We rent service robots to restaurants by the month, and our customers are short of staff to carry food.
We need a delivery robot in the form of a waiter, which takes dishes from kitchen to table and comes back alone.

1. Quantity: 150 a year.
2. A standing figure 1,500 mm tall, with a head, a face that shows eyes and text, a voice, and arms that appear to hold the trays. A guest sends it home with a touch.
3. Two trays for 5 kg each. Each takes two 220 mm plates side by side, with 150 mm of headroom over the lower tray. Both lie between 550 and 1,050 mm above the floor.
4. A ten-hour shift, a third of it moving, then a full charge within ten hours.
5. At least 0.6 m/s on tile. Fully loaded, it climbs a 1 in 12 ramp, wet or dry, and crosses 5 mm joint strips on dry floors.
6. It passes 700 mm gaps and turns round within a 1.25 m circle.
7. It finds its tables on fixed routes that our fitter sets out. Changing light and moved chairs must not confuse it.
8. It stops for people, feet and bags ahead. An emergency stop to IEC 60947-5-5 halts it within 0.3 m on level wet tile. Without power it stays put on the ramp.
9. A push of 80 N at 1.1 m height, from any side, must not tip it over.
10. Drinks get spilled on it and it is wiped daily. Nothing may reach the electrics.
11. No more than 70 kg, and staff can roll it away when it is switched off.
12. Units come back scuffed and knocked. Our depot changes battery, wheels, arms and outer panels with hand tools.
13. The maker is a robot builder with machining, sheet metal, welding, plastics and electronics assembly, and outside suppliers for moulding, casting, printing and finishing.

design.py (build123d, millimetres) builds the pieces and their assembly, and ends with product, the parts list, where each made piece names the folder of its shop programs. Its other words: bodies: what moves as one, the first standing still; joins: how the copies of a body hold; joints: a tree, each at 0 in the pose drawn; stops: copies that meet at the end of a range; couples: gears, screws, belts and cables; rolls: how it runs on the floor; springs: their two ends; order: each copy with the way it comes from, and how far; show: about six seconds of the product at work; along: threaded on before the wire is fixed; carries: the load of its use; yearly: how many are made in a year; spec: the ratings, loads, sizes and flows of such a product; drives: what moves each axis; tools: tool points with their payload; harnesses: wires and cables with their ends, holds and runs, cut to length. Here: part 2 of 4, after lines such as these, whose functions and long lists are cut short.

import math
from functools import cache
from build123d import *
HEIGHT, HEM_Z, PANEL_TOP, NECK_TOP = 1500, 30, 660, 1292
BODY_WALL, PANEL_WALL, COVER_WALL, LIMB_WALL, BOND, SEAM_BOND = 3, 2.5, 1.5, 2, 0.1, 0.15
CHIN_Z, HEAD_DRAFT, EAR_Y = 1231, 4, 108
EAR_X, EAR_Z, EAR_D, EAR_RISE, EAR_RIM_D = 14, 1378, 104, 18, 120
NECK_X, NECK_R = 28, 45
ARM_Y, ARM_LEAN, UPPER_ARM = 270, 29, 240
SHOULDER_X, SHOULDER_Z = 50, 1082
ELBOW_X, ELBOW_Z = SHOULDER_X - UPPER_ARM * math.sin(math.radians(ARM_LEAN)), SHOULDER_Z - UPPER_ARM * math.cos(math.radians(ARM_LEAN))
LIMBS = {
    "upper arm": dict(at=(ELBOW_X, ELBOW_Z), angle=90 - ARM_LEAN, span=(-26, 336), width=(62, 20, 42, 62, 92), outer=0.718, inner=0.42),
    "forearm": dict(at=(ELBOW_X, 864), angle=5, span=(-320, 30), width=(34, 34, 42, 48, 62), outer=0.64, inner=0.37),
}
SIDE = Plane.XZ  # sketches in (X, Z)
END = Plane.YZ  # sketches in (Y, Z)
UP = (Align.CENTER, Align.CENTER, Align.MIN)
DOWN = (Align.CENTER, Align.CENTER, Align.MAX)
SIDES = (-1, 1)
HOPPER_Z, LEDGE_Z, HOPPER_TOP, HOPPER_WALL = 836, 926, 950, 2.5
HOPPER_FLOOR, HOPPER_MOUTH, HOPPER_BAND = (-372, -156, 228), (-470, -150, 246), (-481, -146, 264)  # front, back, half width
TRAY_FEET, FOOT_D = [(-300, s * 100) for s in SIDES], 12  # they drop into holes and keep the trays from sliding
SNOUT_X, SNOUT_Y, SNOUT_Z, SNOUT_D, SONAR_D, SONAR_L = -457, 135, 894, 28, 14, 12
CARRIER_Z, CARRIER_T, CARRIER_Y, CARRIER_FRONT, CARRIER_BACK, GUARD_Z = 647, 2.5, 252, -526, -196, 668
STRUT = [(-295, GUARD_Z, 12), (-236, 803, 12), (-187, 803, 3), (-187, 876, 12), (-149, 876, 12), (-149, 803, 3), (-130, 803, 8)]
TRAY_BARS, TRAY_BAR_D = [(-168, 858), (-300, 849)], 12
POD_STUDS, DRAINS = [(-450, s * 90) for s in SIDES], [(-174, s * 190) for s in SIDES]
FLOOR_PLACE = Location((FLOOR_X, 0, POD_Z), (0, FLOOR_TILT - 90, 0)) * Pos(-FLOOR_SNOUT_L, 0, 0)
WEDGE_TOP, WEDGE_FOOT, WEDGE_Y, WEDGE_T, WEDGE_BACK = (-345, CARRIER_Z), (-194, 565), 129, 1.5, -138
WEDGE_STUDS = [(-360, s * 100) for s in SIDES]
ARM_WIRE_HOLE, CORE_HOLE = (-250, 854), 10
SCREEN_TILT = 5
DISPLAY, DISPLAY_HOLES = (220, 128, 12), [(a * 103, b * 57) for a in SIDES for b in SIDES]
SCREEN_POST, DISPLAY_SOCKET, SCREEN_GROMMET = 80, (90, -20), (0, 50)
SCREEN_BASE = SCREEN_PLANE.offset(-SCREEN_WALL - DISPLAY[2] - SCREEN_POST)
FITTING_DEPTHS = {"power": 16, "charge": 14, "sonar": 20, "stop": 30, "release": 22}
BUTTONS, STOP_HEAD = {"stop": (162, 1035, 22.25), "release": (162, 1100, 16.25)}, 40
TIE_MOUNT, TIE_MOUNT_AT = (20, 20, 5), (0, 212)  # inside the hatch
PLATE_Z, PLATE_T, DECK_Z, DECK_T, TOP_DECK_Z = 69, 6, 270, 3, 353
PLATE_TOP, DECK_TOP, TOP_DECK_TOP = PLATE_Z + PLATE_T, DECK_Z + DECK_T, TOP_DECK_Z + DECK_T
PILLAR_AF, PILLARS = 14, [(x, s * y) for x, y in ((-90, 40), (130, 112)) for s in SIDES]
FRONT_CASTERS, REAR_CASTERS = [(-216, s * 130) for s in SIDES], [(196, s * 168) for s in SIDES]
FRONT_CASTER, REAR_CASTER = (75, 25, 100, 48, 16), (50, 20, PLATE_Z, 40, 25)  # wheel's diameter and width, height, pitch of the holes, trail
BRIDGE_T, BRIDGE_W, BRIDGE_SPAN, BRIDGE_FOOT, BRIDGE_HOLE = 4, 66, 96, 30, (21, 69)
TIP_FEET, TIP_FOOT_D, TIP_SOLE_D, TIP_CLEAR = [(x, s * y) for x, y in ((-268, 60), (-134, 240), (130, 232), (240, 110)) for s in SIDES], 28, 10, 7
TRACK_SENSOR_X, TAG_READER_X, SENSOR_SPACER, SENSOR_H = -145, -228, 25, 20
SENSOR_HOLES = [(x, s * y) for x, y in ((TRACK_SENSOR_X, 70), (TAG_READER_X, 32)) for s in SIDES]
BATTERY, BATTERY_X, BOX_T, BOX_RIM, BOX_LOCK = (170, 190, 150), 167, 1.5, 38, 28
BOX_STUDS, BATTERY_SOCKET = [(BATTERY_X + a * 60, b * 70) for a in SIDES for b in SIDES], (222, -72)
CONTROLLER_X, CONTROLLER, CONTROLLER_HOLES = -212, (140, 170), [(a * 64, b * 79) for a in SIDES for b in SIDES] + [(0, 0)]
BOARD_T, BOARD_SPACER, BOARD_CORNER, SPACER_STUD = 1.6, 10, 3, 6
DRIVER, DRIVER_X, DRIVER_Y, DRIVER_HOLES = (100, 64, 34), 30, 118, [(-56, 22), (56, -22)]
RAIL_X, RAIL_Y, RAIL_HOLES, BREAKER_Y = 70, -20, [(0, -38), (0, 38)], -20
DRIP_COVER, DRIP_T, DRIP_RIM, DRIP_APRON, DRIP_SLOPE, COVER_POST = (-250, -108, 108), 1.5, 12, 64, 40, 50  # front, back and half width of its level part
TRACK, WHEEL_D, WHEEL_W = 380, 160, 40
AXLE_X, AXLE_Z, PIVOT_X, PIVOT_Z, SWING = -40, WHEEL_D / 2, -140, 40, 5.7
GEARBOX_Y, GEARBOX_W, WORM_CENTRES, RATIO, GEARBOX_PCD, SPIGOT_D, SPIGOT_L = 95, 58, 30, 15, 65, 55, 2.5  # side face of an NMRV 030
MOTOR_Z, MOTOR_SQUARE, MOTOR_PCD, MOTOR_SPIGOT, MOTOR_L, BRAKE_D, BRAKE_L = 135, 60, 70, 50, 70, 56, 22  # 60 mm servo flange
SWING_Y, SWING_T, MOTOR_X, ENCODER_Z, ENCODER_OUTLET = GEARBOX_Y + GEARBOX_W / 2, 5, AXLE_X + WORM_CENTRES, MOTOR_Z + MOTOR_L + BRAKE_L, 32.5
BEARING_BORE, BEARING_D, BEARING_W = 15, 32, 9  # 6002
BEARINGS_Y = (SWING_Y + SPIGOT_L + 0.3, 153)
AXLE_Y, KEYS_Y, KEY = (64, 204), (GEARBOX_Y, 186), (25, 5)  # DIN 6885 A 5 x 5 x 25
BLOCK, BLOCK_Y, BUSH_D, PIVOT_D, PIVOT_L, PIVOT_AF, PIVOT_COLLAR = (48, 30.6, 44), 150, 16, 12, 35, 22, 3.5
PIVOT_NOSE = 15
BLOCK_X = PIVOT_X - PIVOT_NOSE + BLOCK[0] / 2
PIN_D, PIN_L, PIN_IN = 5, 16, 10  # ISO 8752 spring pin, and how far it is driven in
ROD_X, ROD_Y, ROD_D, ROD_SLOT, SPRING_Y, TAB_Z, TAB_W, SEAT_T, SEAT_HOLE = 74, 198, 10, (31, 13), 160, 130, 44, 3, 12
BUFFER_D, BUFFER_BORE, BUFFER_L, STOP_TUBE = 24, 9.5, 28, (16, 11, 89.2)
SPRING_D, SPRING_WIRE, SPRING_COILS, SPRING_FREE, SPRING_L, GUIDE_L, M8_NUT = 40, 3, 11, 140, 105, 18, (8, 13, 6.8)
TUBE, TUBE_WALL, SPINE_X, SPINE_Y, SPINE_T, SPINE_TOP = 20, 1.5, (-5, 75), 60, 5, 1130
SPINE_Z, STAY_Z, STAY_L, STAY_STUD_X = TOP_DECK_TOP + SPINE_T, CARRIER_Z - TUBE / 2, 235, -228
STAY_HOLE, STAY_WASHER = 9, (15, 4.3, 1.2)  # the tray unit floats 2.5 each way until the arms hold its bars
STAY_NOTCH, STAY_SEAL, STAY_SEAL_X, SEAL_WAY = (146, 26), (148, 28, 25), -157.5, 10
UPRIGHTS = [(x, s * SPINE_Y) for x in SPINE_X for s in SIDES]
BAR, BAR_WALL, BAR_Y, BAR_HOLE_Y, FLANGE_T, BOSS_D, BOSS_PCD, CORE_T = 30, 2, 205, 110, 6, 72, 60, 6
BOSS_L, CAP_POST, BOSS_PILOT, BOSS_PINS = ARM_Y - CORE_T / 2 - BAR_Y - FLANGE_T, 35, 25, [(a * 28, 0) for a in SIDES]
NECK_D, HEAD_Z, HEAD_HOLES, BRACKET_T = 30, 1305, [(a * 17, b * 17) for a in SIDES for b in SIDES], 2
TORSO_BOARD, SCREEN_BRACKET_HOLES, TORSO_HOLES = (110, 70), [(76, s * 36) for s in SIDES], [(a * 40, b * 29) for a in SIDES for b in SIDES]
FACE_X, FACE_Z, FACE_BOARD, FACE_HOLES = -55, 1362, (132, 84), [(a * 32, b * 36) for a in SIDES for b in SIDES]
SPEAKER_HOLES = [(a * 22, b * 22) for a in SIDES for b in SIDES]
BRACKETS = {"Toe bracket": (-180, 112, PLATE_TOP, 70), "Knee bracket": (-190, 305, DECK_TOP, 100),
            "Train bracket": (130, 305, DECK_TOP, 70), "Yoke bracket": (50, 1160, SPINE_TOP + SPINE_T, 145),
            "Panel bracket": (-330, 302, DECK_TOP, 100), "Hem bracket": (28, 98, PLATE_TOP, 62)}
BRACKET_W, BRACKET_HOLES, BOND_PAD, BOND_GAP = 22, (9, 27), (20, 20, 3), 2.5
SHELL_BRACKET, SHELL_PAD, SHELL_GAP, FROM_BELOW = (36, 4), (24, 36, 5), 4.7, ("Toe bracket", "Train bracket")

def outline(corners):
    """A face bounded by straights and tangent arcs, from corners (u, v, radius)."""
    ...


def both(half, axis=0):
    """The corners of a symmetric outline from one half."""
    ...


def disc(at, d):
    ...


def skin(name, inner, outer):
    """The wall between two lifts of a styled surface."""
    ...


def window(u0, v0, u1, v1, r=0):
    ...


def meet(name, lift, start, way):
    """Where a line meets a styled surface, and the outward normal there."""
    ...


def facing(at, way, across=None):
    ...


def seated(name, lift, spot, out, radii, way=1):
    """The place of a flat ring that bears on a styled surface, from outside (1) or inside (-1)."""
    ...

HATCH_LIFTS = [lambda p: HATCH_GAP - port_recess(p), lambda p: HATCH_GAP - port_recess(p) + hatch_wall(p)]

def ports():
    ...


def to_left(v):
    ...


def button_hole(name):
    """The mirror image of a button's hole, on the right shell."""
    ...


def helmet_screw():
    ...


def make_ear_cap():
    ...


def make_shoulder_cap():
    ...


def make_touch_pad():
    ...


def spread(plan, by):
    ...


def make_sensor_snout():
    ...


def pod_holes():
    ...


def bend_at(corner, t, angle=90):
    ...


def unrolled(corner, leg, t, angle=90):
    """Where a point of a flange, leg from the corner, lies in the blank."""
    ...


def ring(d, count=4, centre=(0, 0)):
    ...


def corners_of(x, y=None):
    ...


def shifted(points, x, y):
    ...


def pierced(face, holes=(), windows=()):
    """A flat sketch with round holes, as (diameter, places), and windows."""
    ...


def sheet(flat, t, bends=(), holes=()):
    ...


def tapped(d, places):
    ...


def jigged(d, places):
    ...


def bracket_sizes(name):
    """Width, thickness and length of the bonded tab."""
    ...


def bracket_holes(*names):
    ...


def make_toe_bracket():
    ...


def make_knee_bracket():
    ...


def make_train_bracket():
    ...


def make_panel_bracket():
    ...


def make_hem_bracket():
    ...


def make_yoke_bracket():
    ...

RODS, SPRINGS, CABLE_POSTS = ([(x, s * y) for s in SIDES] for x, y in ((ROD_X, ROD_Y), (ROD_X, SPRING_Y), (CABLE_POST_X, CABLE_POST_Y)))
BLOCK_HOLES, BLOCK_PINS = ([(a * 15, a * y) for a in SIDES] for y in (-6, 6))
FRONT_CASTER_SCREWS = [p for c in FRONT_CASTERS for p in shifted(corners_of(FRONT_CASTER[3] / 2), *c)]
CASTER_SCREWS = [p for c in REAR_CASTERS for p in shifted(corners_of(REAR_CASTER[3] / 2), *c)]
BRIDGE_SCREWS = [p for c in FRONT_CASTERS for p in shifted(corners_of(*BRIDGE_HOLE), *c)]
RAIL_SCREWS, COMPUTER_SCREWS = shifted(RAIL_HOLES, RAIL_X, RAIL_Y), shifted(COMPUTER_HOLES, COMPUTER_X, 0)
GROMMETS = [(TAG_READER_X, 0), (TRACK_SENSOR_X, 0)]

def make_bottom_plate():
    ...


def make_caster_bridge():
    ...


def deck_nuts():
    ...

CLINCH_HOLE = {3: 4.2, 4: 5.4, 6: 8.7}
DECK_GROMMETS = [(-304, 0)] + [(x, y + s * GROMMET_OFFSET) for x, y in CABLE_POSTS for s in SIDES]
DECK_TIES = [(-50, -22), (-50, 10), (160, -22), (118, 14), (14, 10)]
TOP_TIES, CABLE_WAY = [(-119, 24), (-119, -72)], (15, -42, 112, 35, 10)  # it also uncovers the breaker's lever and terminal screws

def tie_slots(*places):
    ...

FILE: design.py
def middle_deck_blank():
    edge = outline(both([(-326, 70, 30), (-230, 192, 40), (-80, 192, 100), (86, 212, 20), (160, 180, 20), (196, 90, 20)], 1))
    holes = [(8.5, PILLARS + SPRINGS), (6.6, RODS), (5, bracket_holes("Train bracket")), (CLINCH_HOLE[4], deck_nuts() + CABLE_POSTS), (CLINCH_HOLE[3], shifted(CONTROLLER_HOLES, CONTROLLER_X, 0)), (20, DECK_GROMMETS)]
    return pierced(edge, holes, tie_slots(*DECK_TIES)), DECK_T


def make_middle_deck():
    return sheet(*middle_deck_blank())


def top_deck_blank():
    edge = outline(both([(-242, 88, 15), (-60, 88, 40), (100, 130, 20), (148, 130, 15)], 1))
    return pierced(edge, [(9, PILLARS), (CLINCH_HOLE[4], COMPUTER_SCREWS)], [window(*CABLE_WAY), *tie_slots(*TOP_TIES)]), DECK_T


def make_top_deck():
    return sheet(*top_deck_blank())


def drip_cover_blank():
    (front, back, half), t, relief = DRIP_COVER, DRIP_T, 5
    apron, side, rear = unrolled(-front, DRIP_APRON, t, -DRIP_SLOPE), unrolled(half, DRIP_RIM, t), unrolled(back, DRIP_RIM, t)
    edge = both([(-apron, half - relief, 8), (front + relief, half - relief, 1), (front + relief, side, 4), (back - relief, side, 4), (back - relief, half - relief, 1), (rear, half - relief, 4)], 1)
    bends = [(heading, bend_at(corner, t, angle), angle) for heading, corner, angle in ((180, -front, -DRIP_SLOPE), (90, half, 90), (270, half, 90), (0, back, 90))]
    return pierced(outline(edge), [(4.5, COMPUTER_SCREWS)]), t, bends


def make_drip_cover():
    return sheet(*drip_cover_blank())


def swing_arm_blank(side, bore=SPIGOT_D):
    """About the axle, with the outer face up: the right arm has -X along the blank's x. Its bore centres both gearbox and bearing housing."""
    t, corner, (px, pz), x, w = SWING_T, TAB_Z - AXLE_Z, (PIVOT_X - AXLE_X, PIVOT_Z - AXLE_Z), ROD_X - AXLE_X, TAB_W / 2
    seat, rod, tip = (unrolled(corner, y - SWING_Y, t) for y in (SPRING_Y, ROD_Y, ROD_Y + 15))
    nose = [(px - PIVOT_NOSE, pz - PIVOT_NOSE, 14), (px - PIVOT_NOSE, pz + PIVOT_NOSE, 14), (-64, -23, 15)]
    edge = [*nose, (-36, 39, 20), (30, 39, 10), (60, 34, 10), (x - w, 34, 3), (x - w, tip, 10), (x + w, tip, 10), (x + w, 22, 6), (72, 8, 20), (36, -44, 36)]
    with BuildSketch() as slot:
        with Locations((-side * (x + 1), rod)):
            SlotOverall(*ROD_SLOT)
    flat = pierced(outline([(-side * u, v, r) for u, v, r in edge]), [(6.6, ring(GEARBOX_PCD)), (bore, [(0, 0)]), (SEAT_HOLE, [(-side * x, seat)])], [slot.sketch])
    return flat, t, [(90, bend_at(corner, t), 90)], jigged(PIVOT_D, [(-side * px, pz)])


def make_left_swing_arm():
    return sheet(*swing_arm_blank(-1))


def make_right_swing_arm():
    return sheet(*swing_arm_blank(1))


BOX_FRONT, BOX_BACK, BOX_SIDE = BATTERY[0] / 2 + 3.5, BATTERY[0] / 2 + 6, BATTERY[1] / 2 + 3.5
LID_W, PAD_T, LOCK_Y = 100, 4, 30
LID_Z = BOX_T + BATTERY[2] + PAD_T


def battery_box_blank():
    t, relief = BOX_T, 5
    front, back, side = unrolled(BOX_FRONT, LID_Z + 12, t), unrolled(BOX_BACK, BOX_RIM, t), unrolled(BOX_SIDE, BOX_RIM, t)
    edge = both([(-front, 50, 6), (-BOX_FRONT + relief, 50, 1), (-BOX_FRONT + relief, side, 6), (BOX_BACK - relief, side, 6), (BOX_BACK - relief, 70, 1), (back, 70, 6)], 1)
    slot = -unrolled(BOX_FRONT, LID_Z + t, t)
    holes = [(4, shifted(BOX_STUDS, -BATTERY_X, 0)), (CLINCH_HOLE[4], [(unrolled(BOX_BACK, BOX_LOCK, t), s * LOCK_Y) for s in SIDES])]
    bends = [(heading, bend_at(corner, t), 90) for heading, corner in ((90, BOX_SIDE), (270, BOX_SIDE), (0, BOX_BACK), (180, BOX_FRONT))]
    return pierced(outline(edge), holes, [window(slot, -31, slot + 2.5, 31, 0.5)]), t, bends


def make_battery_box():
    return sheet(*battery_box_blank())


def battery_lid_blank():
    t, tongue = BOX_T, -BOX_FRONT + 3
    edge = both([(tongue - 8, 30, 3), (tongue, 30, 1), (tongue, LID_W / 2, 4), (unrolled(BOX_BACK, LID_Z - BOX_LOCK + 8, t, -90), LID_W / 2, 6)], 1)
    return pierced(outline(edge), [(5, [(unrolled(BOX_BACK, LID_Z - BOX_LOCK, t, -90), s * LOCK_Y) for s in SIDES])]), t, [(0, bend_at(BOX_BACK, t, -90), -90)]


def make_battery_lid():
    return sheet(*battery_lid_blank())


def spine_foot_blank():
    edge = outline(both([(-104, 54, 12), (-20, 84, 20), (110, 126, 20), (144, 126, 12)], 1))
    return pierced(edge, [(9, PILLARS), (8, UPRIGHTS)], [window(*CABLE_WAY)]), SPINE_T


def make_spine_foot():
    return sheet(*spine_foot_blank())


def spine_cap_blank():
    return pierced(window(SPINE_X[0] - 17, -120, SPINE_X[1] + 17, 120, 25), [(NECK_D - 6, [(NECK_X, 0)])]), SPINE_T, [], tapped(4, bracket_holes("Yoke bracket") + SCREEN_BRACKET_HOLES)


def make_spine_cap():
    return sheet(*spine_cap_blank())


def shoulder_flange_blank():
    """Its holes are drilled after welding, in a jig that lies on the tray stays."""
    return pierced(disc((0, 0), BOSS_D)), FLANGE_T, [], jigged(BOSS_PILOT, [(0, 0)]) + tapped(6, ring(BOSS_PCD))


def make_shoulder_flange():
    return sheet(*shoulder_flange_blank())


def head_flange_blank():
    return pierced(disc((0, 0), 62), [(NECK_D - 6, [(0, 0)])]), SPINE_T, [], tapped(4, HEAD_HOLES)


def make_head_flange():
    return sheet(*head_flange_blank())


def screen_bracket_blank():
    """About the screen's axis: it hangs from the spine's cap, and carries the torso board and the screen's four posts."""
    t, angle, front = DECK_T, SCREEN_TILT - 90, SCREEN_BASE.offset(-DECK_T)
    corner = (SPINE_TOP + SPINE_T - front.origin.Z) / front.y_dir.Z
    screws = [(y, unrolled(corner, (front.origin + front.y_dir * corner).X - x, t, angle)) for x, y in SCREEN_BRACKET_HOLES]
    edge = both([(44, -38, 8), (92, -66, 8), (112, -66, 8), (112, -44, 8), (58, -22, 8), (58, 22, 8), (112, 44, 8), (112, 66, 8), (50, 66, 3), (50, screws[0][1] + 10, 6)])
    return pierced(outline(edge), [(4.5, screws), (CLINCH_HOLE[3], TORSO_HOLES), (CLINCH_HOLE[4], DISPLAY_HOLES), (20, [SCREEN_GROMMET])]), t, [(90, bend_at(corner, t, angle), angle)]


def make_screen_bracket():
    return sheet(*screen_bracket_blank())


CORE_WIRE_HOLE = tuple(Vector(SHOULDER_X, SHOULDER_Z) + Vector(0, -12).rotate(Axis.Z, -ARM_LEAN))[:2]


def arm_core_blank():
    along = lambda a, b, r: (*tuple(Vector(ELBOW_X, ELBOW_Z) + Vector(b, a).rotate(Axis.Z, -ARM_LEAN))[:2], r)
    edge = [along(UPPER_ARM + 39, 39, 38), along(UPPER_ARM + 39, -39, 38), along(UPPER_ARM - 24, -39, 40), along(UPPER_ARM - 70, -20, 60), (-74, 881, 6), (-170, 873, 100), (-314, 861, 10), (-314, 837, 10), (-170, 843, 100), (-58, 860, 14), along(UPPER_ARM - 70, 20, 60), along(UPPER_ARM - 24, 39, 40)]
    holes = [(6.6, ring(BOSS_PCD, 4, (SHOULDER_X, SHOULDER_Z)) + TRAY_BARS[:1]), (TRAY_BAR_D + 0.3, TRAY_BARS[1:]), (CORE_HOLE, [CORE_WIRE_HOLE, ARM_WIRE_HOLE])]
    return pierced(outline(edge), holes), CORE_T, [], tapped(4, [(SHOULDER_X, SHOULDER_Z)]) + jigged(PIN_D, shifted(BOSS_PINS, SHOULDER_X, SHOULDER_Z))


def make_arm_core():
    return sheet(*arm_core_blank())


STAY_STUDS = [(STAY_STUD_X, s * SPINE_Y) for s in SIDES]


def tray_carrier_blank():
    t = CARRIER_T
    flange = lambda x, z, r: (x, unrolled(CARRIER_Y, z - CARRIER_Z, t), r)
    eye = flange(*TRAY_BARS[0], 0)
    half = [flange(CARRIER_FRONT, GUARD_Z, 6), *(flange(*c) for c in STRUT), flange(CARRIER_BACK + 6, CARRIER_Z + 14, 5), (CARRIER_BACK + 6, WEDGE_Y, 5), (WEDGE_BACK - 16, WEDGE_Y, 3), (WEDGE_BACK - 29, 62, 100)]
    return pierced(outline(both(half, 1)), [(4, STAY_STUDS + WEDGE_STUDS + POD_STUDS), (FOOT_D + 1, TRAY_FEET), (TRAY_BAR_D + 0.3, [(eye[0], s * eye[1]) for s in SIDES])]), t, [(heading, bend_at(CARRIER_Y, t), 90) for heading in (90, 270)]


def make_tray_carrier():
    return sheet(*tray_carrier_blank())


def stay_seal_blank():
    """Closed-cell foam that keeps spills out of the front panel's notch. Silicone closes its way round the pod's cables"""
    w, h, r = STAY_SEAL[0] / 2, STAY_SEAL[1] / 2, TUBE / 2 - 1
    return pierced(window(-w, -h, w, h, 3), [], [window(s * SPINE_Y - r, -r, s * SPINE_Y + r, r, 2) for s in SIDES]), STAY_SEAL[2], [], jigged(SEAL_WAY, [(0, 0)])


def make_stay_seal():
    return sheet(*stay_seal_blank())


TRAY_DECK, DECK_CORNER, DECK_SEAL = spread(HOPPER_BAND, -7), 10, (6, 3)
DECK_TAPE, DECK_TAPE_X, DECK_TAPE_Y = (280, 9, 1), -320, 251
RISER_X, RISER_Z, TRAY_DECK_Z = -144, 828, LEDGE_Z + HOPPER_WALL + DECK_TAPE[2]


def tray_deck_blank():
    t, (front, back, half) = BRACKET_T, TRAY_DECK
    edge = both([(front, half, DECK_CORNER), (back, half, 5), (back, 225, 3), (unrolled(RISER_X, TRAY_DECK_Z - RISER_Z, t, -90), 225, 12)], 1)
    return pierced(outline(edge), [(FOOT_D + 1, TRAY_FEET)]), t, [(0, bend_at(RISER_X, t, -90), -90)]


def make_tray_deck():
    return sheet(*tray_deck_blank())


WEDGE_ANGLE = math.degrees(math.atan2(WEDGE_TOP[1] - WEDGE_FOOT[1], WEDGE_FOOT[0] - WEDGE_TOP[0]))
WEDGE_PLACE = Location((WEDGE_TOP[0], 0, CARRIER_Z - WEDGE_T), (0, WEDGE_ANGLE, 0))


def tray_wedge_blank():
    t, slope = WEDGE_T, math.dist(WEDGE_TOP, WEDGE_FOOT)
    def cheek(x, z, r):
        p = Plane(WEDGE_PLACE).to_local_coords(Vector(x, 0, z))
        return p.X, unrolled(WEDGE_Y, p.Z, t), r
    nose = cheek(WEDGE_TOP[0] + 14, CARRIER_Z - 0.5, 1)
    half = [(-unrolled(0, 24, t, -WEDGE_ANGLE), WEDGE_Y - 5, 4), (nose[0], WEDGE_Y - 5, 0.8), nose, cheek(WEDGE_BACK, CARRIER_Z - 0.5, 2), (slope, WEDGE_Y + 5, 0), (slope, WEDGE_Y - 6, 0), (slope - 12, 60, 100)]
    bends = [(90, bend_at(WEDGE_Y, t), 90), (270, bend_at(WEDGE_Y, t), 90), (180, bend_at(0, t, -WEDGE_ANGLE), -WEDGE_ANGLE)]
    studs = [(-unrolled(0, WEDGE_TOP[0] - x, t, -WEDGE_ANGLE), y) for x, y in WEDGE_STUDS]
    return pierced(outline(both(half, 1)), [(5, studs), (20, [((x - WEDGE_TOP[0]) / math.cos(math.radians(WEDGE_ANGLE)), y) for x, y in STAY_STUDS])], [window(-40, -9, 24, 9, 5)]), t, bends[::-1]


def make_tray_wedge():
    return sheet(*tray_wedge_blank())


HEAD_POST, CROWN_X, CROWN_Z, CROWN_PAD = 40, 17, 1490, (20, 30, 8)
BROW_Z, BROW_Y, BROW_SPOT, BROW_PLANE = 1414, 32, (-44, 50), END.offset(FACE_X - BRACKET_T)


def head_bracket_blank():
    """About the neck's axis: a front flange for the face board and the brow, and a rear strap that carries the helmet's post and its crown."""
    t, front = DECK_T, NECK_X - FACE_X
    spot, out = helmet_screw()
    seat = spot - out * (LIMB_WALL + BOND + HEAD_POST)
    angle, tab = math.degrees(math.atan2(out.Z, out.X)), 11
    back, knee = seat.X + tab * out.Z - NECK_X, seat.Z - tab * out.X - HEAD_Z
    upper, slant = unrolled(back, knee, t), (CROWN_Z - HEAD_Z - knee) / out.X
    post, crown = (unrolled(upper, leg, t, angle) for leg in (tab, slant))
    tip = unrolled(crown, NECK_X + back - slant * out.Z - CROWN_X + 12, t, 90 - angle)
    face, brow = (-unrolled(front, z - HEAD_Z, t) for z in (FACE_Z, BROW_Z))
    edge = both([(brow - 7, 40, 5), (30, 40, 10), (back - 14, 22, 10), (tip, 22, 6)], 1)
    holes = [(4.5, HEAD_HOLES + [(brow, s * BROW_Y) for s in SIDES]), (NECK_D - 6, [(0, 0)]), (CLINCH_HOLE[3], [(face - v, u) for u, v in FACE_HOLES]), (CLINCH_HOLE[4], [(post, 0)])]
    bends = [(0, bend_at(crown, t, 90 - angle), 90 - angle), (0, bend_at(upper, t, angle), angle), (180, bend_at(front, t), 90), (0, bend_at(back, t), 90)]
    return pierced(outline(edge), holes, [window(face + 26, -14, face + 44, 14, 3)]), t, bends


@cache
def brow_tab(side):
    """In the brow bracket's plane: the place of a tab's corner, heading outward, the tab's angle and the distance to its bond."""
    spot, out = meet("face", -LIMB_WALL, (BROW_SPOT[0], side * BROW_SPOT[1], HEIGHT), (0, 0, -1))
    p, level = BROW_PLANE.to_local_coords(spot - out * BOND_GAP), Vector(out.Y, out.Z)
    leg = p.Z / level.length
    corner = Vector(p.X, p.Y) + level.normalized() * out.X * leg
    return Location(corner, math.degrees(math.atan2(out.Z, out.Y))), math.degrees(math.acos(-out.X)), leg


def brow_pad_place(side):
    corner, angle, leg = brow_tab(side)
    return BROW_PLANE.location * corner * Rot(0, -angle, 0) * Location((leg - 3, 0, 0), (180, 0, 0))


def brow_bracket_blank():
    t, w, (corner, angle, leg) = BRACKET_T, BRACKET_W / 2, brow_tab(1)
    way, tip = Plane(corner).x_dir, unrolled(0, leg + 7, t, angle)
    tab = [(*tuple((corner * Pos(u, v, 0)).position)[:2], r) for u, v, r in ((-8, -w, 4), (tip, -w, 3), (tip, w, 3), (-8, w, 3))]
    flat = pierced(outline(both([(BROW_Y + 9, BROW_Z - 8, 4), *tab])), [(CLINCH_HOLE[4], [(s * BROW_Y, BROW_Z) for s in SIDES])])
    return flat, t, [(math.degrees(math.atan2(way.Y, s * way.X)), bend_at(corner.position.dot(way), t, angle), angle) for s in SIDES]


def make_brow_bracket():
    return sheet(*brow_bracket_blank())


def make_head_bracket():
    return sheet(*head_bracket_blank())


def speaker_bracket_blank():
    """It closes the helmet's ear opening, and so parts the speaker's front from its back."""
    return pierced(disc((0, 0), EAR_RIM_D), [(46, [(0, 0)]), (CLINCH_HOLE[3], SPEAKER_HOLES)]), BRACKET_T


def make_speaker_bracket():
    return sheet(*speaker_bracket_blank())


# ---------------------------------------------------------------- sawn, turned and milled pieces

UPRIGHT_L, SHORT_RUNG, LONG_RUNG, NECK_L = SPINE_TOP - SPINE_Z, SPINE_X[1] - SPINE_X[0] - TUBE, 2 * SPINE_Y - TUBE, HEAD_Z - SPINE_TOP - 2 * SPINE_T
# Square tubes along Z: size, wall, length, and holes from the +X face (z, diameter, depth).
TUBES = {
    "upright": (TUBE, TUBE_WALL, UPRIGHT_L, []),
    "side rung": (TUBE, TUBE_WALL, SHORT_RUNG, [(SHORT_RUNG / 2, 4, 5)]),
    "cross rung": (TUBE, TUBE_WALL, LONG_RUNG, [(LONG_RUNG / 2, 4, 5)]),
    "tray stay": (TUBE, TUBE_WALL, STAY_L, [(SPINE_X[0] - TUBE / 2 - STAY_STUD_X, STAY_HOLE, TUBE + 4)]),
    "shoulder bar": (BAR, BAR_WALL, 2 * BAR_Y, [(BAR_Y + s * BAR_HOLE_Y, 20, 10) for s in SIDES]),
}


def square_tube(size, wall, length, holes):
    with BuildPart() as part:
        with BuildSketch():
            RectangleRounded(size, size, 1.5 * wall)
            RectangleRounded(size - 2 * wall, size - 2 * wall, 0.5 * wall, mode=Mode.SUBTRACT)
        extrude(amount=length)
        for z, d, depth in holes:
            with Locations(facing((size / 2, 0, z), (1, 0, 0))):
                Hole(d / 2, depth)
    return part.part


def make_upright():
    return square_tube(*TUBES["upright"])


def make_side_rung():
    return square_tube(*TUBES["side rung"])


def make_cross_rung():
    return square_tube(*TUBES["cross rung"])


def make_tray_stay():
    return square_tube(*TUBES["tray stay"])


def make_shoulder_bar():
    return square_tube(*TUBES["shoulder bar"])


def turned(*profile):
    """A piece revolved about Z from its corners (diameter, z)."""
    with BuildPart() as part:
        with BuildSketch(Plane.XZ):
            add(outline([(d / 2, z) for d, z in profile]))
        revolve(axis=Axis.Z)
    return part.part


def sleeve(d, bore, length):
    return turned((bore, 0), (d, 0), (d, length), (bore, length))


def make_neck_tube():
    return sleeve(NECK_D, NECK_D - 2 * TUBE_WALL, NECK_L)


def make_buffer():
    return sleeve(BUFFER_D, BUFFER_BORE, BUFFER_L)


def make_spring():
    return sleeve(SPRING_D, SPRING_D - 2 * SPRING_WIRE, SPRING_L)


PITCH = {3: 0.5, 4: 0.7, 5: 0.8, 6: 1, 8: 1.25, 10: 1.5}
CHAMFER = 0.5


def thread_depths(d):
    """A blind thread's tap drill, threaded depth and drilled depth to the point."""
    core = round(d - PITCH[d] + 0.01, 1)
    return core, 2.5 * d, 2.5 * d + 3 * PITCH[d] + 0.3 * core


def blind_thread(d, z, way):
    """Corners of a tapped hole from the face at z, from its mouth to its point."""
    core, deep, point = thread_depths(d)
    return [(d, z), (d, z + way * deep), (core, z + way * deep), (core, z + way * (point - 0.3 * core)), (0, z + way * point)]


def tapped_rod(d, length, thread, c=CHAMFER):
    return turned(*blind_thread(thread, 0, 1)[::-1], (d - 2 * c, 0), (d, c), (d, length - c), (d - 2 * c, length), *blind_thread(thread, length, -1))


def hexagonal(shape, flats):
    """A piece turned from hexagon bar."""
    with BuildPart() as part:
        add(shape)
        with BuildSketch():
            RegularPolygon(flats / 2, 6, major_radius=False)
        extrude(amount=300, both=True, mode=Mode.INTERSECT)
    return part.part


PILLAR_L, SHORT_PILLAR_L, PILLAR_STUD, TRAY_BAR_L, FRONT_BAR_L = DECK_Z - PLATE_TOP, TOP_DECK_Z - DECK_TOP, 16, 2 * ARM_Y - CORE_T, 2 * (ARM_Y + CORE_T)
PILLAR_D, PILLAR_CHAMFER, TOMMY_D, TOMMY_Z = PILLAR_AF + 2.5, 1.5, 4, 37  # over the pillar's corners; the cross hole by which the spring rod is held


def make_long_pillar():
    return hexagonal(tapped_rod(PILLAR_D, PILLAR_L, 8, PILLAR_CHAMFER), PILLAR_AF)


def make_spring_rod():
    rod = tapped_rod(ROD_D, PILLAR_L, 6)
    with BuildPart() as part:
        add(rod)
        with Locations(facing((0, 0, TOMMY_Z), (1, 0, 0))):
            Hole(TOMMY_D / 2)
    return part.part


def make_tray_bar():
    return tapped_rod(TRAY_BAR_D, TRAY_BAR_L, 6)


def make_front_tray_bar():
    d, long, c = TRAY_BAR_D, FRONT_BAR_L, CHAMFER
    return turned((0, 0), (d - 2 * c, 0), (d, c), (d, long - c), (d - 2 * c, long), (0, long))


def make_short_pillar():
    d, top, c = PILLAR_D, SHORT_PILLAR_L, PILLAR_CHAMFER
    stud = [(0, -PILLAR_STUD), (6, -PILLAR_STUD), (8, 1 - PILLAR_STUD), (8, -2), (6.2, -2), (6.2, 0)]
    return hexagonal(turned(*stud, (d - 2 * c, 0), (d, c), (d, top - c), (d - 2 * c, top), *blind_thread(8, top, -1)), PILLAR_AF)


AXLE_END_D, AXLE_COLLAR_D, SLIP = 14, 19, 0.04
HUB_Y = BEARINGS_Y[1] + BEARING_W


def axle_profile():
    (a, b), (inner, outer), c, seat = AXLE_Y, BEARINGS_Y, CHAMFER, BEARING_BORE + 0.01
    small, large = AXLE_END_D - SLIP, BEARING_BORE - SLIP
    return [(small - 2 * c, a), (small, a + c), (small, inner - c), (seat, inner), (seat, inner + BEARING_W), (AXLE_COLLAR_D, inner + BEARING_W),
            (AXLE_COLLAR_D, outer), (seat, outer), (seat, HUB_Y - c), (large, HUB_Y), (large, b - c), (large - 2 * c, b)]


def make_axle():
    with BuildPart() as part:
        add(turned((0, AXLE_Y[0]), *axle_profile(), *blind_thread(6, AXLE_Y[1], -1)))
        for y, d in zip(KEYS_Y, (AXLE_END_D, BEARING_BORE)):
            with BuildSketch(Plane.YZ.offset(d / 2 - 3)):
                with Locations((0, y)):
                    SlotOverall(*KEY, rotation=90)
            extrude(amount=5, mode=Mode.SUBTRACT)
    return part.part


# The pivot pin, from the swing arm's outer face: a pilot and an M10 stud inward, a hexagon collar and the journal outward.
PIVOT_STUD, PIVOT_PILOT, PIVOT_RELIEF, PIVOT_END, JOURNAL_D = 21, 4, (8, 3), PIVOT_COLLAR + PIVOT_L, PIVOT_D - 0.03


def make_pivot_pin():
    (neck, relief), pilot, over, c = PIVOT_RELIEF, PIVOT_D - SLIP, 1.2 * PIVOT_AF, CHAMFER
    stud = [(0, -PIVOT_STUD), (8, -PIVOT_STUD), (10, 1 - PIVOT_STUD), (10, -PIVOT_PILOT - relief), (neck, -PIVOT_PILOT - relief), (neck, -PIVOT_PILOT)]
    collar = [(pilot - 2 * c, -PIVOT_PILOT), (pilot, c - PIVOT_PILOT), (pilot, 0), (over, 0), (over, PIVOT_COLLAR)]
    journal = [(JOURNAL_D, PIVOT_COLLAR), (JOURNAL_D, PIVOT_END - c), (JOURNAL_D - 2 * c, PIVOT_END)]
    return hexagonal(turned(*stud, *collar, *journal, *blind_thread(6, PIVOT_END, -1)), PIVOT_AF)


HOUSING_FLANGE, HOUSING_D, HOUSING_LIP = (78, 6), 44, 27


def housing_profile():
    """Outside, from the spigot to the lip."""
    start, face, c, spigot = SWING_Y + SPIGOT_L + 0.2, SWING_Y + SWING_T, CHAMFER, SPIGOT_D - SLIP
    d, t = HOUSING_FLANGE
    return [(spigot - 2 * c, start), (spigot, start + c), (spigot, face), (d - 2 * c, face), (d, face + c), (d, face + t - c), (d - 2 * c, face + t), (HOUSING_D, face + t), (HOUSING_D, HUB_Y + 3 - c), (HOUSING_D - 2 * c, HUB_Y + 3)]


def housing_bore():
    start = housing_profile()[0][1]
    return [(BEARING_D + 2 * CHAMFER, start), (BEARING_D, start + CHAMFER), (BEARING_D, HUB_Y), (HOUSING_LIP, HUB_Y), (HOUSING_LIP, HUB_Y + 3)]


def make_bearing_housing():
    with BuildPart() as part:
        add(turned(*housing_profile(), *housing_bore()[::-1]))
        with Locations(*[(*p, HUB_Y) for p in ring(GEARBOX_PCD)]):
            Hole(3.3)
    return part.part


BOSS_BORE, BOSS_WAY, BOSS_WEB, PIN_HOLE = 40, 19, 5, PIN_IN + 2.5
BOSS_SPIGOT = [(BOSS_PILOT - 2.1, -5), (BOSS_PILOT - 0.1, -4), (BOSS_PILOT - 0.1, 0)]


def pin_hole():
    return turned((0, 0), (PIN_D, 0), (PIN_D, PIN_HOLE - 0.3 * PIN_D), (0, PIN_HOLE))


def make_shoulder_boss():
    """Its spigot centres it in the shoulder's flange, and two pins clock it to the arm's core."""
    c, hole = CHAMFER, pin_hole()
    bore = [(BOSS_BORE, BOSS_L), (BOSS_BORE, BOSS_WEB), (BOSS_WAY, BOSS_WEB), (BOSS_WAY, BOSS_SPIGOT[0][1])]
    with BuildPart() as part:
        add(turned(*BOSS_SPIGOT, (BOSS_D - 2 * c, 0), (BOSS_D, c), (BOSS_D, BOSS_L - c), (BOSS_D - 2 * c, BOSS_L), *bore))
        with Locations(*ring(BOSS_PCD)):
            Hole(3.3)
        with Locations(*up(BOSS_PINS, BOSS_L)):
            add(hole, mode=Mode.SUBTRACT)
    return part.part


SEAT_D, SPRING_SPIGOT, GUIDE_BORE = 45, SPRING_D - 2 * SPRING_WIRE - 1, 8.2
SEAT_PROFILE = [(SEAT_HOLE - 1, -SWING_T), (SEAT_HOLE - 0.3, 0.5 - SWING_T), (SEAT_HOLE - 0.3, 0), (SEAT_D, 0), (SEAT_D, SEAT_T), (SPRING_SPIGOT, SEAT_T), (SPRING_SPIGOT, SEAT_T + 5), (SPRING_SPIGOT - 2, SEAT_T + 6)]
GUIDE_PROFILE = [(SPRING_SPIGOT - 8, -GUIDE_L), (SPRING_SPIGOT, -SEAT_T - 5), (SPRING_SPIGOT, -SEAT_T), (SEAT_D, -SEAT_T), (SEAT_D, 0)]
TIP_FOOT_L = PLATE_Z - TIP_CLEAR
TIP_PROFILE = [(TIP_SOLE_D, 0), (TIP_FOOT_D, (TIP_FOOT_D - TIP_SOLE_D) / 2), (TIP_FOOT_D, TIP_FOOT_L - CHAMFER), (TIP_FOOT_D - 2 * CHAMFER, TIP_FOOT_L)]


def make_spring_seat():
    return turned((0, -SWING_T), *SEAT_PROFILE, (0, SEAT_T + 6))


def make_spring_guide():
    return turned((GUIDE_BORE, -GUIDE_L), *GUIDE_PROFILE, (GUIDE_BORE, 0))


def make_stop_tube():
    return sleeve(*STOP_TUBE)


def make_tip_foot():
    return turned((0, 0), *TIP_PROFILE, *blind_thread(8, TIP_FOOT_L, -1))


def make_pivot_block():
    """It hangs under the bottom plate."""
    hole, pin = turned((0, 0), *blind_thread(6, 0, 1)), pin_hole()
    with BuildPart() as part:
        Box(*BLOCK, align=DOWN)
        with Locations(facing((PIVOT_X - BLOCK_X, 0, PIVOT_Z - PLATE_Z), (0, 1, 0))):
            Hole(BUSH_D / 2)
        chamfer(part.edges().filter_by(GeomType.CIRCLE), CHAMFER)
        with Locations(*up(BLOCK_HOLES, 0)):
            add(hole, mode=Mode.SUBTRACT)
        with Locations(*up(BLOCK_PINS, 0)):
            add(pin, mode=Mode.SUBTRACT)
    return part.part


def board(size, holes):
    with BuildPart() as part:
        with BuildSketch():
            RectangleRounded(*size, BOARD_CORNER)
            with Locations(*holes):
                Circle(1.6, mode=Mode.SUBTRACT)
        extrude(amount=BOARD_T)
    return part.part


def make_controller_board():
    return board(CONTROLLER, CONTROLLER_HOLES)


def make_torso_board():
    return board(TORSO_BOARD, TORSO_HOLES)


def make_face_board():
    return board(FACE_BOARD, FACE_HOLES)


# ---------------------------------------------------------------- bought parts, to their outside sizes

CAP_HEADS = {3: (5.5, 2.5), 4: (7, 3), 5: (8.5, 4), 6: (10, 5), 8: (13, 6)}  # ISO 4762: head, key
BUTTON_HEADS = {3: (5.7, 2), 4: (7.6, 2.5), 6: (10.5, 4)}  # ISO 7380


def socketed(shape, top, key, depth):
    with BuildPart() as part:
        add(shape)
        with BuildSketch(Plane.XY.offset(top)):
            RegularPolygon(key / 2, 6, major_radius=False)
        extrude(amount=-depth, mode=Mode.SUBTRACT)
    return part.part


def shank(d, length):
    return [(0, -length), (d - PITCH[d], -length), (d, PITCH[d] / 2 - length), (d, 0)]


@cache
def cap_screw(d, length):
    head, key = CAP_HEADS[d]
    return socketed(turned(*shank(d, length), (head, 0), (head, d), (0, d)), d, key, 0.55 * d)


@cache
def button_screw(d, length):
    (head, key), h = BUTTON_HEADS[d], 0.55 * d
    return socketed(turned(*shank(d, length), (head, 0), (head, 0.15 * h), (0.8 * head, 0.65 * h), (0.5 * head, h), (0, h)), h, key, 0.6 * h)


@cache
def hexagon_screw(d, length, flats, head):
    with BuildPart() as part:
        add(turned(*shank(d, length), (0, 0)))
        with BuildSketch():
            RegularPolygon(flats / 2, 6, major_radius=False)
        extrude(amount=head)
    return part.part


@cache
def nut(d, flats, height, collar=0):
    with BuildPart() as part:
        with BuildSketch():
            RegularPolygon(flats / 2, 6, major_radius=False)
        extrude(amount=height)
        if collar:
            Cylinder(0.45 * flats, collar, align=UP)
        Hole(d / 2)
    return part.part


@cache
def spacer(d, flats, length, stud=SPACER_STUD):
    """A hexagon spacer, with a stud below and a thread above."""
    with BuildPart() as part:
        with BuildSketch():
            RegularPolygon(flats / 2, 6, major_radius=False)
        extrude(amount=length)
        Cylinder(d / 2, stud, align=DOWN)
        with Locations((0, 0, length)):
            Hole(d / 2, 2.5 * d)
    return part.part


@cache
def clinch_nut(d):
    collar, height = {3: (6.3, 1.5), 4: (7.9, 2), 6: (11, 4)}[d]
    return turned((d, -0.9), (CLINCH_HOLE[d], -0.9), (CLINCH_HOLE[d], 0), (collar, 0), (collar, height), (d, height))


def make_rivet_nut():
    """As set: its bulge lies behind the shell's wall."""
    return turned((4.5, 0), (6.04, 0), (6.04, BODY_WALL), (8.5, BODY_WALL), (8.5, BODY_WALL + 1.2), (6, BODY_WALL + 1.2), (6, 10), (4, 10), (4, 4.5), (4.5, 4.5))

@cache
def stud(length):
    return turned((0, 0), (4, 0), (4, length), (0, length))


@cache
def grommet(t):
    return turned((15, -2.5), (20, -2.5), (22, -1), (22, 0), (20, 0), (20, t), (25, t), (25, t + 1.5), (15, t + 1.5))


def make_cable_bush():
    return turned((8, -1), (12, -1), (12, 0), (CORE_HOLE + 0.1, 0), (CORE_HOLE + 0.1, CORE_T), (8.6, CORE_T), (8, CORE_T - 1))


def make_pivot_bush():
    return turned((PIVOT_D + 0.02, -2), (22, -2), (22, 0), (BUSH_D + 0.04, 0), (BUSH_D + 0.04, 10), (PIVOT_D + 0.02, 10))


def make_key():
    with BuildPart() as part:
        with BuildSketch(Plane.YZ):
            SlotOverall(*KEY, rotation=90)
        extrude(amount=KEY[1])
    return part.part


def keywayed(hub, bore):
    with BuildPart() as part:
        add(hub)
        Box(bore / 2 + 2.3, KEY[1], 500, align=(Align.MIN, Align.CENTER, Align.CENTER), mode=Mode.SUBTRACT)
    return part.part


RIM_D, HUB_END = 136, AXLE_Y[1] + 1


def make_wheel_hub():
    a, b, m = TRACK / 2 - WHEEL_W / 2, TRACK / 2 + WHEEL_W / 2, TRACK / 2
    return keywayed(turned((BEARING_BORE, HUB_Y), (20, HUB_Y), (20, HUB_Y + 1), (26, HUB_Y + 1), (26, HUB_Y + 4), (36, HUB_Y + 4), (38, m - 3), (RIM_D - 12, m - 3), (RIM_D - 8, a), (RIM_D, a),
                           (RIM_D, b), (RIM_D - 8, b), (RIM_D - 12, m + 3), (38, m + 3), (36, HUB_END), (BEARING_BORE, HUB_END)), BEARING_BORE)


def make_tyre():
    with BuildPart() as part:
        Cylinder(WHEEL_D / 2, WHEEL_W)
        fillet(part.edges().filter_by(GeomType.CIRCLE), 6)
        Hole(RIM_D / 2)
    return part.part


MOTOR_SEAT, WORM_D, WORM_NECK, WORM_WHEEL_D = MOTOR_Z - AXLE_Z, 14, 12, 45
MOTOR_HOLES = ring(MOTOR_PCD)


def make_gearbox_case():
    half = GEARBOX_W / 2
    over = half + SPIGOT_L
    room = turned((0, -over), (25.06, -over), (25.06, -8.1), (WORM_WHEEL_D + 3, -8.1), (WORM_WHEEL_D + 3, 8.1), (25.06, 8.1), (25.06, over), (0, over))
    with BuildPart() as part:
        with BuildSketch(SIDE):
            add(window(-40, -40, 48, 42, 14))
        extrude(amount=half, both=True)
        Cylinder((SPIGOT_D - SLIP) / 2, 2 * over, rotation=(90, 0, 0))
        with Locations((WORM_CENTRES, 0, MOTOR_SEAT)):
            Cylinder(18, 30, align=DOWN)
            Box(MOTOR_SQUARE, MOTOR_SQUARE, 10, align=DOWN)
            Hole(MOTOR_SPIGOT / 2, 3.5)
            Hole(WORM_NECK / 2 + 0.03, 15)
            with Locations((0, 0, -13.9)):
                Cylinder(WORM_D / 2 + 0.03, 71.2, align=DOWN, mode=Mode.SUBTRACT)
            with Locations(*MOTOR_HOLES):
                Hole(2.5, 11)
        add(SIDE.location * room, mode=Mode.SUBTRACT)
        with Locations(*[facing((x, s * half, z), (0, s, 0)) for x, z in ring(GEARBOX_PCD) for s in SIDES]):
            Hole(3, 11)
    return part.part


def make_gearbox_output():
    half = GEARBOX_Y - AXLE_Y[0]
    return keywayed(turned((AXLE_END_D, -half), (25, -half), (25, -8), (WORM_WHEEL_D, -8), (WORM_WHEEL_D, 8), (25, 8), (25, half), (AXLE_END_D, half)), AXLE_END_D)


def d_shaft(play):
    with BuildSketch() as section:
        Circle(4 + play)
        with Locations((5 + play, 0)):
            Rectangle(4, 10, mode=Mode.SUBTRACT)
    return section.sketch


def make_gearbox_worm():
    bore = d_shaft(0.02)
    with BuildPart() as part:
        add(turned((0, -85), (WORM_D, -85), (WORM_D, -14), (WORM_NECK, -14), (WORM_NECK, -4), (0, -4)))
        extrude(bore, amount=-25, mode=Mode.SUBTRACT)
    return part.part


def make_motor_stator():
    room = turned((0, -3), (8.06, -3), (8.06, 11.9), (31, 11.9), (31, MOTOR_L - 11.9), (8.06, MOTOR_L - 11.9), (8.06, MOTOR_L), (0, MOTOR_L))
    with BuildPart() as part:
        with BuildSketch():
            RectangleRounded(MOTOR_SQUARE, MOTOR_SQUARE, 4)
        extrude(amount=MOTOR_L)
        Cylinder(MOTOR_SPIGOT / 2 - 0.02, 3, align=DOWN)
        with BuildSketch(Plane.XY.offset(7)):
            with GridLocations(MOTOR_SQUARE, MOTOR_SQUARE, 2, 2):
                RectangleRounded(21, 21, 5)
        extrude(amount=MOTOR_L, mode=Mode.SUBTRACT)
        with Locations(*MOTOR_HOLES):
            Hole(2.75)
        add(room, mode=Mode.SUBTRACT)
    return part.part


def make_motor_rotor():
    shaft = d_shaft(0)
    with BuildPart() as part:
        add(turned((0, 0), (8, 0), (8, 12), (30, 12), (30, MOTOR_L - 12), (8, MOTOR_L - 12), (8, MOTOR_L + BRAKE_L + 10), (0, MOTOR_L + BRAKE_L + 10)))
        extrude(shaft, amount=-25)
    return part.part


def make_motor_brake():
    return sleeve(BRAKE_D, 9, BRAKE_L)


def make_motor_encoder():
    """Its cable leaves a hood, along the motor."""
    cover = turned((9, 0), (52, 0), (52, 20), (48, 22), (0, 22), (0, 12), (9, 12))
    with BuildPart() as part:
        add(cover)
        with BuildSketch(Plane.XY.offset(2)):
            add(window(-ENCODER_OUTLET - 6, -7, -20, 7, 4))
        extrude(amount=14)
    return part.part


def make_caster_plate(size):
    _, _, top, pitch, _ = size
    with BuildPart() as part:
        with BuildSketch(Plane.XY.offset(top)):
            RectangleRounded(pitch + 14, pitch + 14, 6)
            with Locations(*corners_of(pitch / 2)):
                Circle(3.3, mode=Mode.SUBTRACT)
        extrude(amount=-3)
        add(turned((0, top - 15), (18, top - 15), (18, top - 12.1), (10, top - 12.1), (10, top - 9), (38, top - 9), (38, top - 3), (0, top - 3)))
    return part.part


def make_caster_fork(size):
    d, width, top, _, trail = size
    with BuildPart() as part:
        with BuildSketch(SIDE):
            add(outline([(-19, top - 9, 0), (20, top - 9, 3), (trail + 10, d / 2 - 8, 6), (trail - 6, d / 2 - 8, 6), (-19, top - 19, 3)]))
        extrude(amount=width / 2 + 3.5, both=True)
        with Locations((0, 0, top - 12)):
            Box(100, width + 2.2, d, align=DOWN, mode=Mode.SUBTRACT)
            Hole(5.03)
        with Locations(facing((trail, 0, d / 2), (0, 1, 0))):
            Cylinder(4, width + 9)
    return part.part


def make_caster_wheel(size):
    d, width, *_ = size
    with BuildPart() as part:
        Cylinder(d / 2, width)
        fillet(part.edges().filter_by(GeomType.CIRCLE), 4)
        Cylinder(8, width + 2)
        Hole(4.03)
    return part.part


def make_deck_seal():
    """As it lies round the tray deck's edge, where the hopper's band squeezes it."""
    (front, back, half), (w, h) = TRAY_DECK, DECK_SEAL
    with BuildPart() as part:
        with BuildSketch():
            add(outline(both([(front - w, half + w, DECK_CORNER + w), (back - 10, half + w, 0)], 1)))
            add(window(front, -half, 0, half, DECK_CORNER), mode=Mode.SUBTRACT)
        extrude(amount=h)
    return part.part


def unit(size, holes=(), flange=None, hole_d=4.5, corner=3):
    """A boxed unit that stands on Z = 0, with its fixing holes in a 2 mm flange or through its body."""
    with BuildPart() as part:
        with BuildSketch():
            RectangleRounded(*size[:2], corner)
        extrude(amount=size[2])
        if flange:
            Box(*flange, 2, align=UP)
        for place in holes:
            with Locations(place):
                Hole(hole_d / 2)
    return part.part


def finned(shape, size):
    with BuildPart() as part:
        add(shape)
        with Locations((0, 0, size[2])):
            with GridLocations(1, 8, 1, int(size[1] / 8) - 1):
                Box(size[0], 4, 10, mode=Mode.SUBTRACT)
    return part.part


def make_rail():  # EN 60715, 35 x 7.5
    with BuildPart() as part:
        with BuildSketch(SIDE):
            add(outline(both([(13.5, 0), (13.5, 6.5), (17.5, 6.5), (17.5, 7.5), (12.5, 7.5), (12.5, 1)])))
        extrude(amount=48, both=True)
        with Locations(*RAIL_HOLES):
            Hole(2.25)
    return part.part


def make_breaker():
    with BuildPart() as part:
        with BuildSketch(SIDE):
            add(outline(both([(17.6, 7.5), (17.6, 6.4), (16.9, 6.4), (17.6, 3), (40, 3), (40, 50), (22.5, 50), (22.5, 68)])))
        extrude(amount=18, both=True)
        with Locations((6, 0, 68)):
            Box(8, 30, 6, align=UP)
    return part.part


def make_speaker():
    with BuildPart() as part:
        add(unit((52, 52, 2), SPEAKER_HOLES, hole_d=3.4))
        add(turned((0, -22), (32, -22), (32, -10), (44, 0), (0, 0)))
        add(turned((0, -4), (14, -6), (42, 2), (0, 2)), mode=Mode.SUBTRACT)
    return part.part


def barrel_sensor(d, length):
    return turned((0, -length), (d - 0.2, -length), (d - 0.2, 0), (d + 2, 0), (d + 2, 1.2), (d - 3, 1.2), (d - 3, 0.4), (0, 0.4))


def panel_fitting(d, depth, button):
    return turned((0, -depth), (d, -depth), (d, 0), (d + 3, 0), (d + 3, 1.5), (d - 3, 2), (d - 3, button), (0, button))


def make_stop_button():  # IEC 60947-5-5, for a 22 mm hole
    depth, d = FITTING_DEPTHS["stop"], STOP_HEAD
    with BuildPart() as part:
        add(turned((0, -depth), (22, -depth), (22, 0), (29, 0), (29, 8), (22, 8), (22, 14), (d, 16), (d, 26), (0, 26)))
        fillet(part.faces().sort_by(Axis.Z)[-1].edges(), 5)
    return part.part


# ---------------------------------------------------------------- places

def down(places, z):
    """Screws put in from above."""
    return [Pos(x, y, z) for x, y in places]


def up(places, z):
    """Screws put in from below."""
    return [Location((x, y, z), (180, 0, 0)) for x, y in places]


def outward(side, x, y, z, across=(1, 0, 0)):
    return facing((x, side * y, z), (0, side, 0), across)


def on_axle(side, y=0):
    return outward(side, AXLE_X, y, AXLE_Z, (0, 0, 1))


def on_motor(side):
    return Pos(MOTOR_X, side * GEARBOX_Y, MOTOR_Z)


def on_ear(side, lift=0):
    return outward(side, EAR_X, EAR_Y + SEAM_BOND + lift, EAR_Z)


FRONT_FACE, BATTERY_Z = SPINE_X[0] - TUBE / 2, PLATE_TOP + BOX_T
CORE_IN, CORE_OUT = ARM_Y - CORE_T / 2, ARM_Y + CORE_T / 2
SENSOR_Z = PLATE_Z - SENSOR_SPACER - SENSOR_H
RUNG_Z, FLOOR_FACE = (STAY_Z, 870), FLOOR_PLACE * Rot(0, -90, 0)
TOUCH, TOUCH_X, TOUCH_Z = (34, 22, 14), -208, 853
TOUCH_FOAM, FOAM_BITE = (30, 16, 15), 0.3  # it carries the sensor's electrode to the back of the pad


def make_touch_foam():
    """As it sits on the forearm's axis: the pad squeezes it by a third."""
    (x, z), angle = LIMBS["forearm"]["at"], LIMBS["forearm"]["angle"]
    seat = (TOUCH_X, CORE_OUT + TOUCH[2], z + (TOUCH_X - x) * math.tan(math.radians(angle)))
    squeeze = skin("forearm outer", BOND + FOAM_BITE, TOUCH_FOAM[2] / 2).split(SIDE.offset(-ARM_Y), Keep.BOTTOM)
    with BuildPart() as part:
        with BuildSketch(Plane(seat, x_dir=Vector(1, 0, 0).rotate(Axis.Y, -angle), z_dir=(0, 1, 0))):
            RectangleRounded(*TOUCH_FOAM[:2], 1)
        extrude(amount=TOUCH_FOAM[2])
        add(squeeze, mode=Mode.SUBTRACT)
    return part.part
# Each board: the face that carries its spacers, and its holes.
BOARDS = {
    "Controller": (Pos(CONTROLLER_X, 0, DECK_TOP), CONTROLLER_HOLES),
    "Torso": (SCREEN_BASE.location, TORSO_HOLES),
    "Face": (facing((FACE_X, 0, FACE_Z), (-1, 0, 0), (0, -1, 0)), FACE_HOLES),
}
CAP_SEAT = CORE_OUT + CAP_POST + LIMB_WALL + BOND + COVER_WALL


def port_place(name):
    if name in BUTTONS:
        spot, out, d = button_hole(name)
        return facing(to_left(seated("body", 0, spot, out, (d / 2,))), to_left(out))
    spot, out, d = ports()[name]
    return facing(seated("rear hatch", HATCH_LIFTS[1], spot, out, (d / 2, d / 2 + 1.5)), out)


def port_nut_place(name):
    if name in BUTTONS:
        spot, out, d = button_hole(name)
        return facing(to_left(seated("body", -BODY_WALL, spot - out * BODY_WALL, out, (d / 2 + 3.3,), -1)), -to_left(out))
    spot, out, d = ports()[name]
    return facing(seated("rear hatch", HATCH_LIFTS[0], spot - out * PANEL_WALL, out, (d / 2, d / 2 + 3), -1), -out)


def tie_mount_place():
    spot, out = meet("rear hatch", HATCH_LIFTS[0], (600, *TIE_MOUNT_AT), (-1, 0, 0))
    return facing(seated("rear hatch", HATCH_LIFTS[0], spot, out, (0.65 * TIE_MOUNT[0],), -1), -out, out.cross(Vector(0, 0, 1)))


def bracket_screws(name):
    holes, base = bracket_holes(name), BRACKETS[name][2]
    return up(holes, {PLATE_TOP: PLATE_Z, DECK_TOP: DECK_Z}[base]) if name in FROM_BELOW else down(holes, base + bracket_sizes(name)[1])


def sonar_places():
    return [facing((SNOUT_X, s * SNOUT_Y, SNOUT_Z), (-1, 0, 0)) for s in SIDES] + [facing(p, n) for p, n, _ in pod_holes()[:2]]


if __name__ == "__main__":
    washer, spacer_3, spacer_4, lock_nut = sleeve(24, 6.4, 2), spacer(3, 5.5, BOARD_SPACER), spacer(4, 7, SENSOR_SPACER), nut(4, 7, 3.2, 5)
    caster_plate, caster_fork, caster_wheel = make_caster_plate(REAR_CASTER), make_caster_fork(REAR_CASTER), make_caster_wheel(REAR_CASTER)
    front_plate, front_fork, front_wheel, bridge = make_caster_plate(FRONT_CASTER), make_caster_fork(FRONT_CASTER), make_caster_wheel(FRONT_CASTER), make_caster_bridge()
    long_pillar, short_pillar, rivet_nut = make_long_pillar(), make_short_pillar(), make_rivet_nut()
    block, bush, pivot_pin, housing, axle, key = make_pivot_block(), make_pivot_bush(), make_pivot_pin(), make_bearing_housing(), make_axle(), make_key()
    inner_ring, outer_ring = sleeve(20.4, BEARING_BORE, BEARING_W), turned((20.46, 0.3), (26.6, 0.3), (26.6, 0), (BEARING_D, 0), (BEARING_D, BEARING_W), (26.6, BEARING_W), (26.6, BEARING_W - 0.3), (20.46, BEARING_W - 0.3))
    hub, tyre, case, output, worm = make_wheel_hub(), make_tyre(), make_gearbox_case(), make_gearbox_output(), make_gearbox_worm()
    stator, rotor, brake, encoder = make_motor_stator(), make_motor_rotor(), make_motor_brake(), make_motor_encoder()
    rod, seat, guide, spring, buffer = make_spring_rod(), make_spring_seat(), make_spring_guide(), make_spring(), make_buffer()
    upright, side_rung, cross_rung, stay, flange = make_upright(), make_side_rung(), make_cross_rung(), make_tray_stay(), make_shoulder_flange()
    toe, knee, train, yoke_bracket, panel_bracket = make_toe_bracket(), make_knee_bracket(), make_train_bracket(), make_yoke_bracket(), make_panel_bracket()
    boss, core, tray_bar, cap, pad, ear, sensor_snout = make_shoulder_boss(), make_arm_core(), make_tray_bar(), make_shoulder_cap(), make_touch_pad(), make_ear_cap(), make_sensor_snout()
    driver, speaker, sonar, touch = finned(unit(DRIVER, DRIVER_HOLES, (DRIVER[0] + 24, DRIVER[1])), DRIVER), make_speaker(), barrel_sensor(SONAR_D, SONAR_L), unit(TOUCH)
    short_stud, long_stud, plate_grommet, cable_bush = stud(12), stud(30), grommet(PLATE_T), make_cable_bush()
    tray_foot = turned((0, 0), (FOOT_D, 0), (FOOT_D - 1, 4), (0, 4))
    foot_cup = turned((0, 3), (FOOT_D + 1, 3), (FOOT_D + 1, 0), (24, 0), (24, 1), (FOOT_D + 3, 1), (FOOT_D + 3, 4), (0, 4))
    tip_foot, stop_tube, hem_bracket, speaker_bracket, touch_foam = make_tip_foot(), make_stop_tube(), make_hem_bracket(), make_speaker_bracket(), make_touch_foam()
    spring_pin, nut_washer, stay_washer = sleeve(PIN_D + 0.04, 3, PIN_L), sleeve(20, 10.5, 2), sleeve(*STAY_WASHER)
    assembly = Compound(children=[
        Pos(0, 0, PLATE_Z) * make_bottom_plate(),  # Bottom plate-1
        *[p * bridge for p in down(FRONT_CASTERS, FRONT_CASTER[2])],  # Caster bridge
        *[p * clinch_nut(6) for p in down(FRONT_CASTER_SCREWS, FRONT_CASTER[2] + BRIDGE_T)],  # Bridge nut
        *[p * button_screw(6, 12) for p in down(BRIDGE_SCREWS, PLATE_TOP + BRIDGE_T) + up(FRONT_CASTER_SCREWS, FRONT_CASTER[2] - 3)],  # Bridge screw
        *[p * front_plate for p in down(FRONT_CASTERS, 0)],  # Front caster plate
        *[p * front_fork for p in down(FRONT_CASTERS, 0)],  # Front caster fork
        *[outward(1, x + FRONT_CASTER[4], y, FRONT_CASTER[0] / 2) * front_wheel for x, y in FRONT_CASTERS],  # Front caster wheel
        *[p * caster_plate for p in down(REAR_CASTERS, 0)],  # Caster plate
        *[p * caster_fork for p in down(REAR_CASTERS, 0)],  # Caster fork
        *[outward(1, x + REAR_CASTER[4], y, REAR_CASTER[0] / 2) * caster_wheel for x, y in REAR_CASTERS],  # Caster wheel
        *[p * button_screw(6, 10) for p in up(CASTER_SCREWS, PLATE_Z - 3)],  # Caster screw
        *[p * tip_foot for p in down(TIP_FEET, TIP_CLEAR)],  # Tip foot
        *[p * cap_screw(8, 20) for p in down(TIP_FEET, PLATE_TOP)],  # Foot screw
        *[p * spacer_4 for p in up(SENSOR_HOLES, PLATE_Z)],  # Sensor spacer
        Pos(TRACK_SENSOR_X, 0, SENSOR_Z) * unit((30, 170, SENSOR_H), shifted(SENSOR_HOLES[:2], -TRACK_SENSOR_X, 0)),  # Track sensor-1
        Pos(TAG_READER_X, 0, SENSOR_Z) * unit((70, 80, SENSOR_H), shifted(SENSOR_HOLES[2:], -TAG_READER_X, 0)),  # Tag reader-1
        *[p * cap_screw(4, 25) for p in up(SENSOR_HOLES, SENSOR_Z)],  # Sensor screw
        *[p * plate_grommet for p in down(GROMMETS, PLATE_Z)],  # Plate grommet
        *[Pos(BLOCK_X, s * BLOCK_Y, PLATE_Z) * block for s in SIDES],  # Pivot block
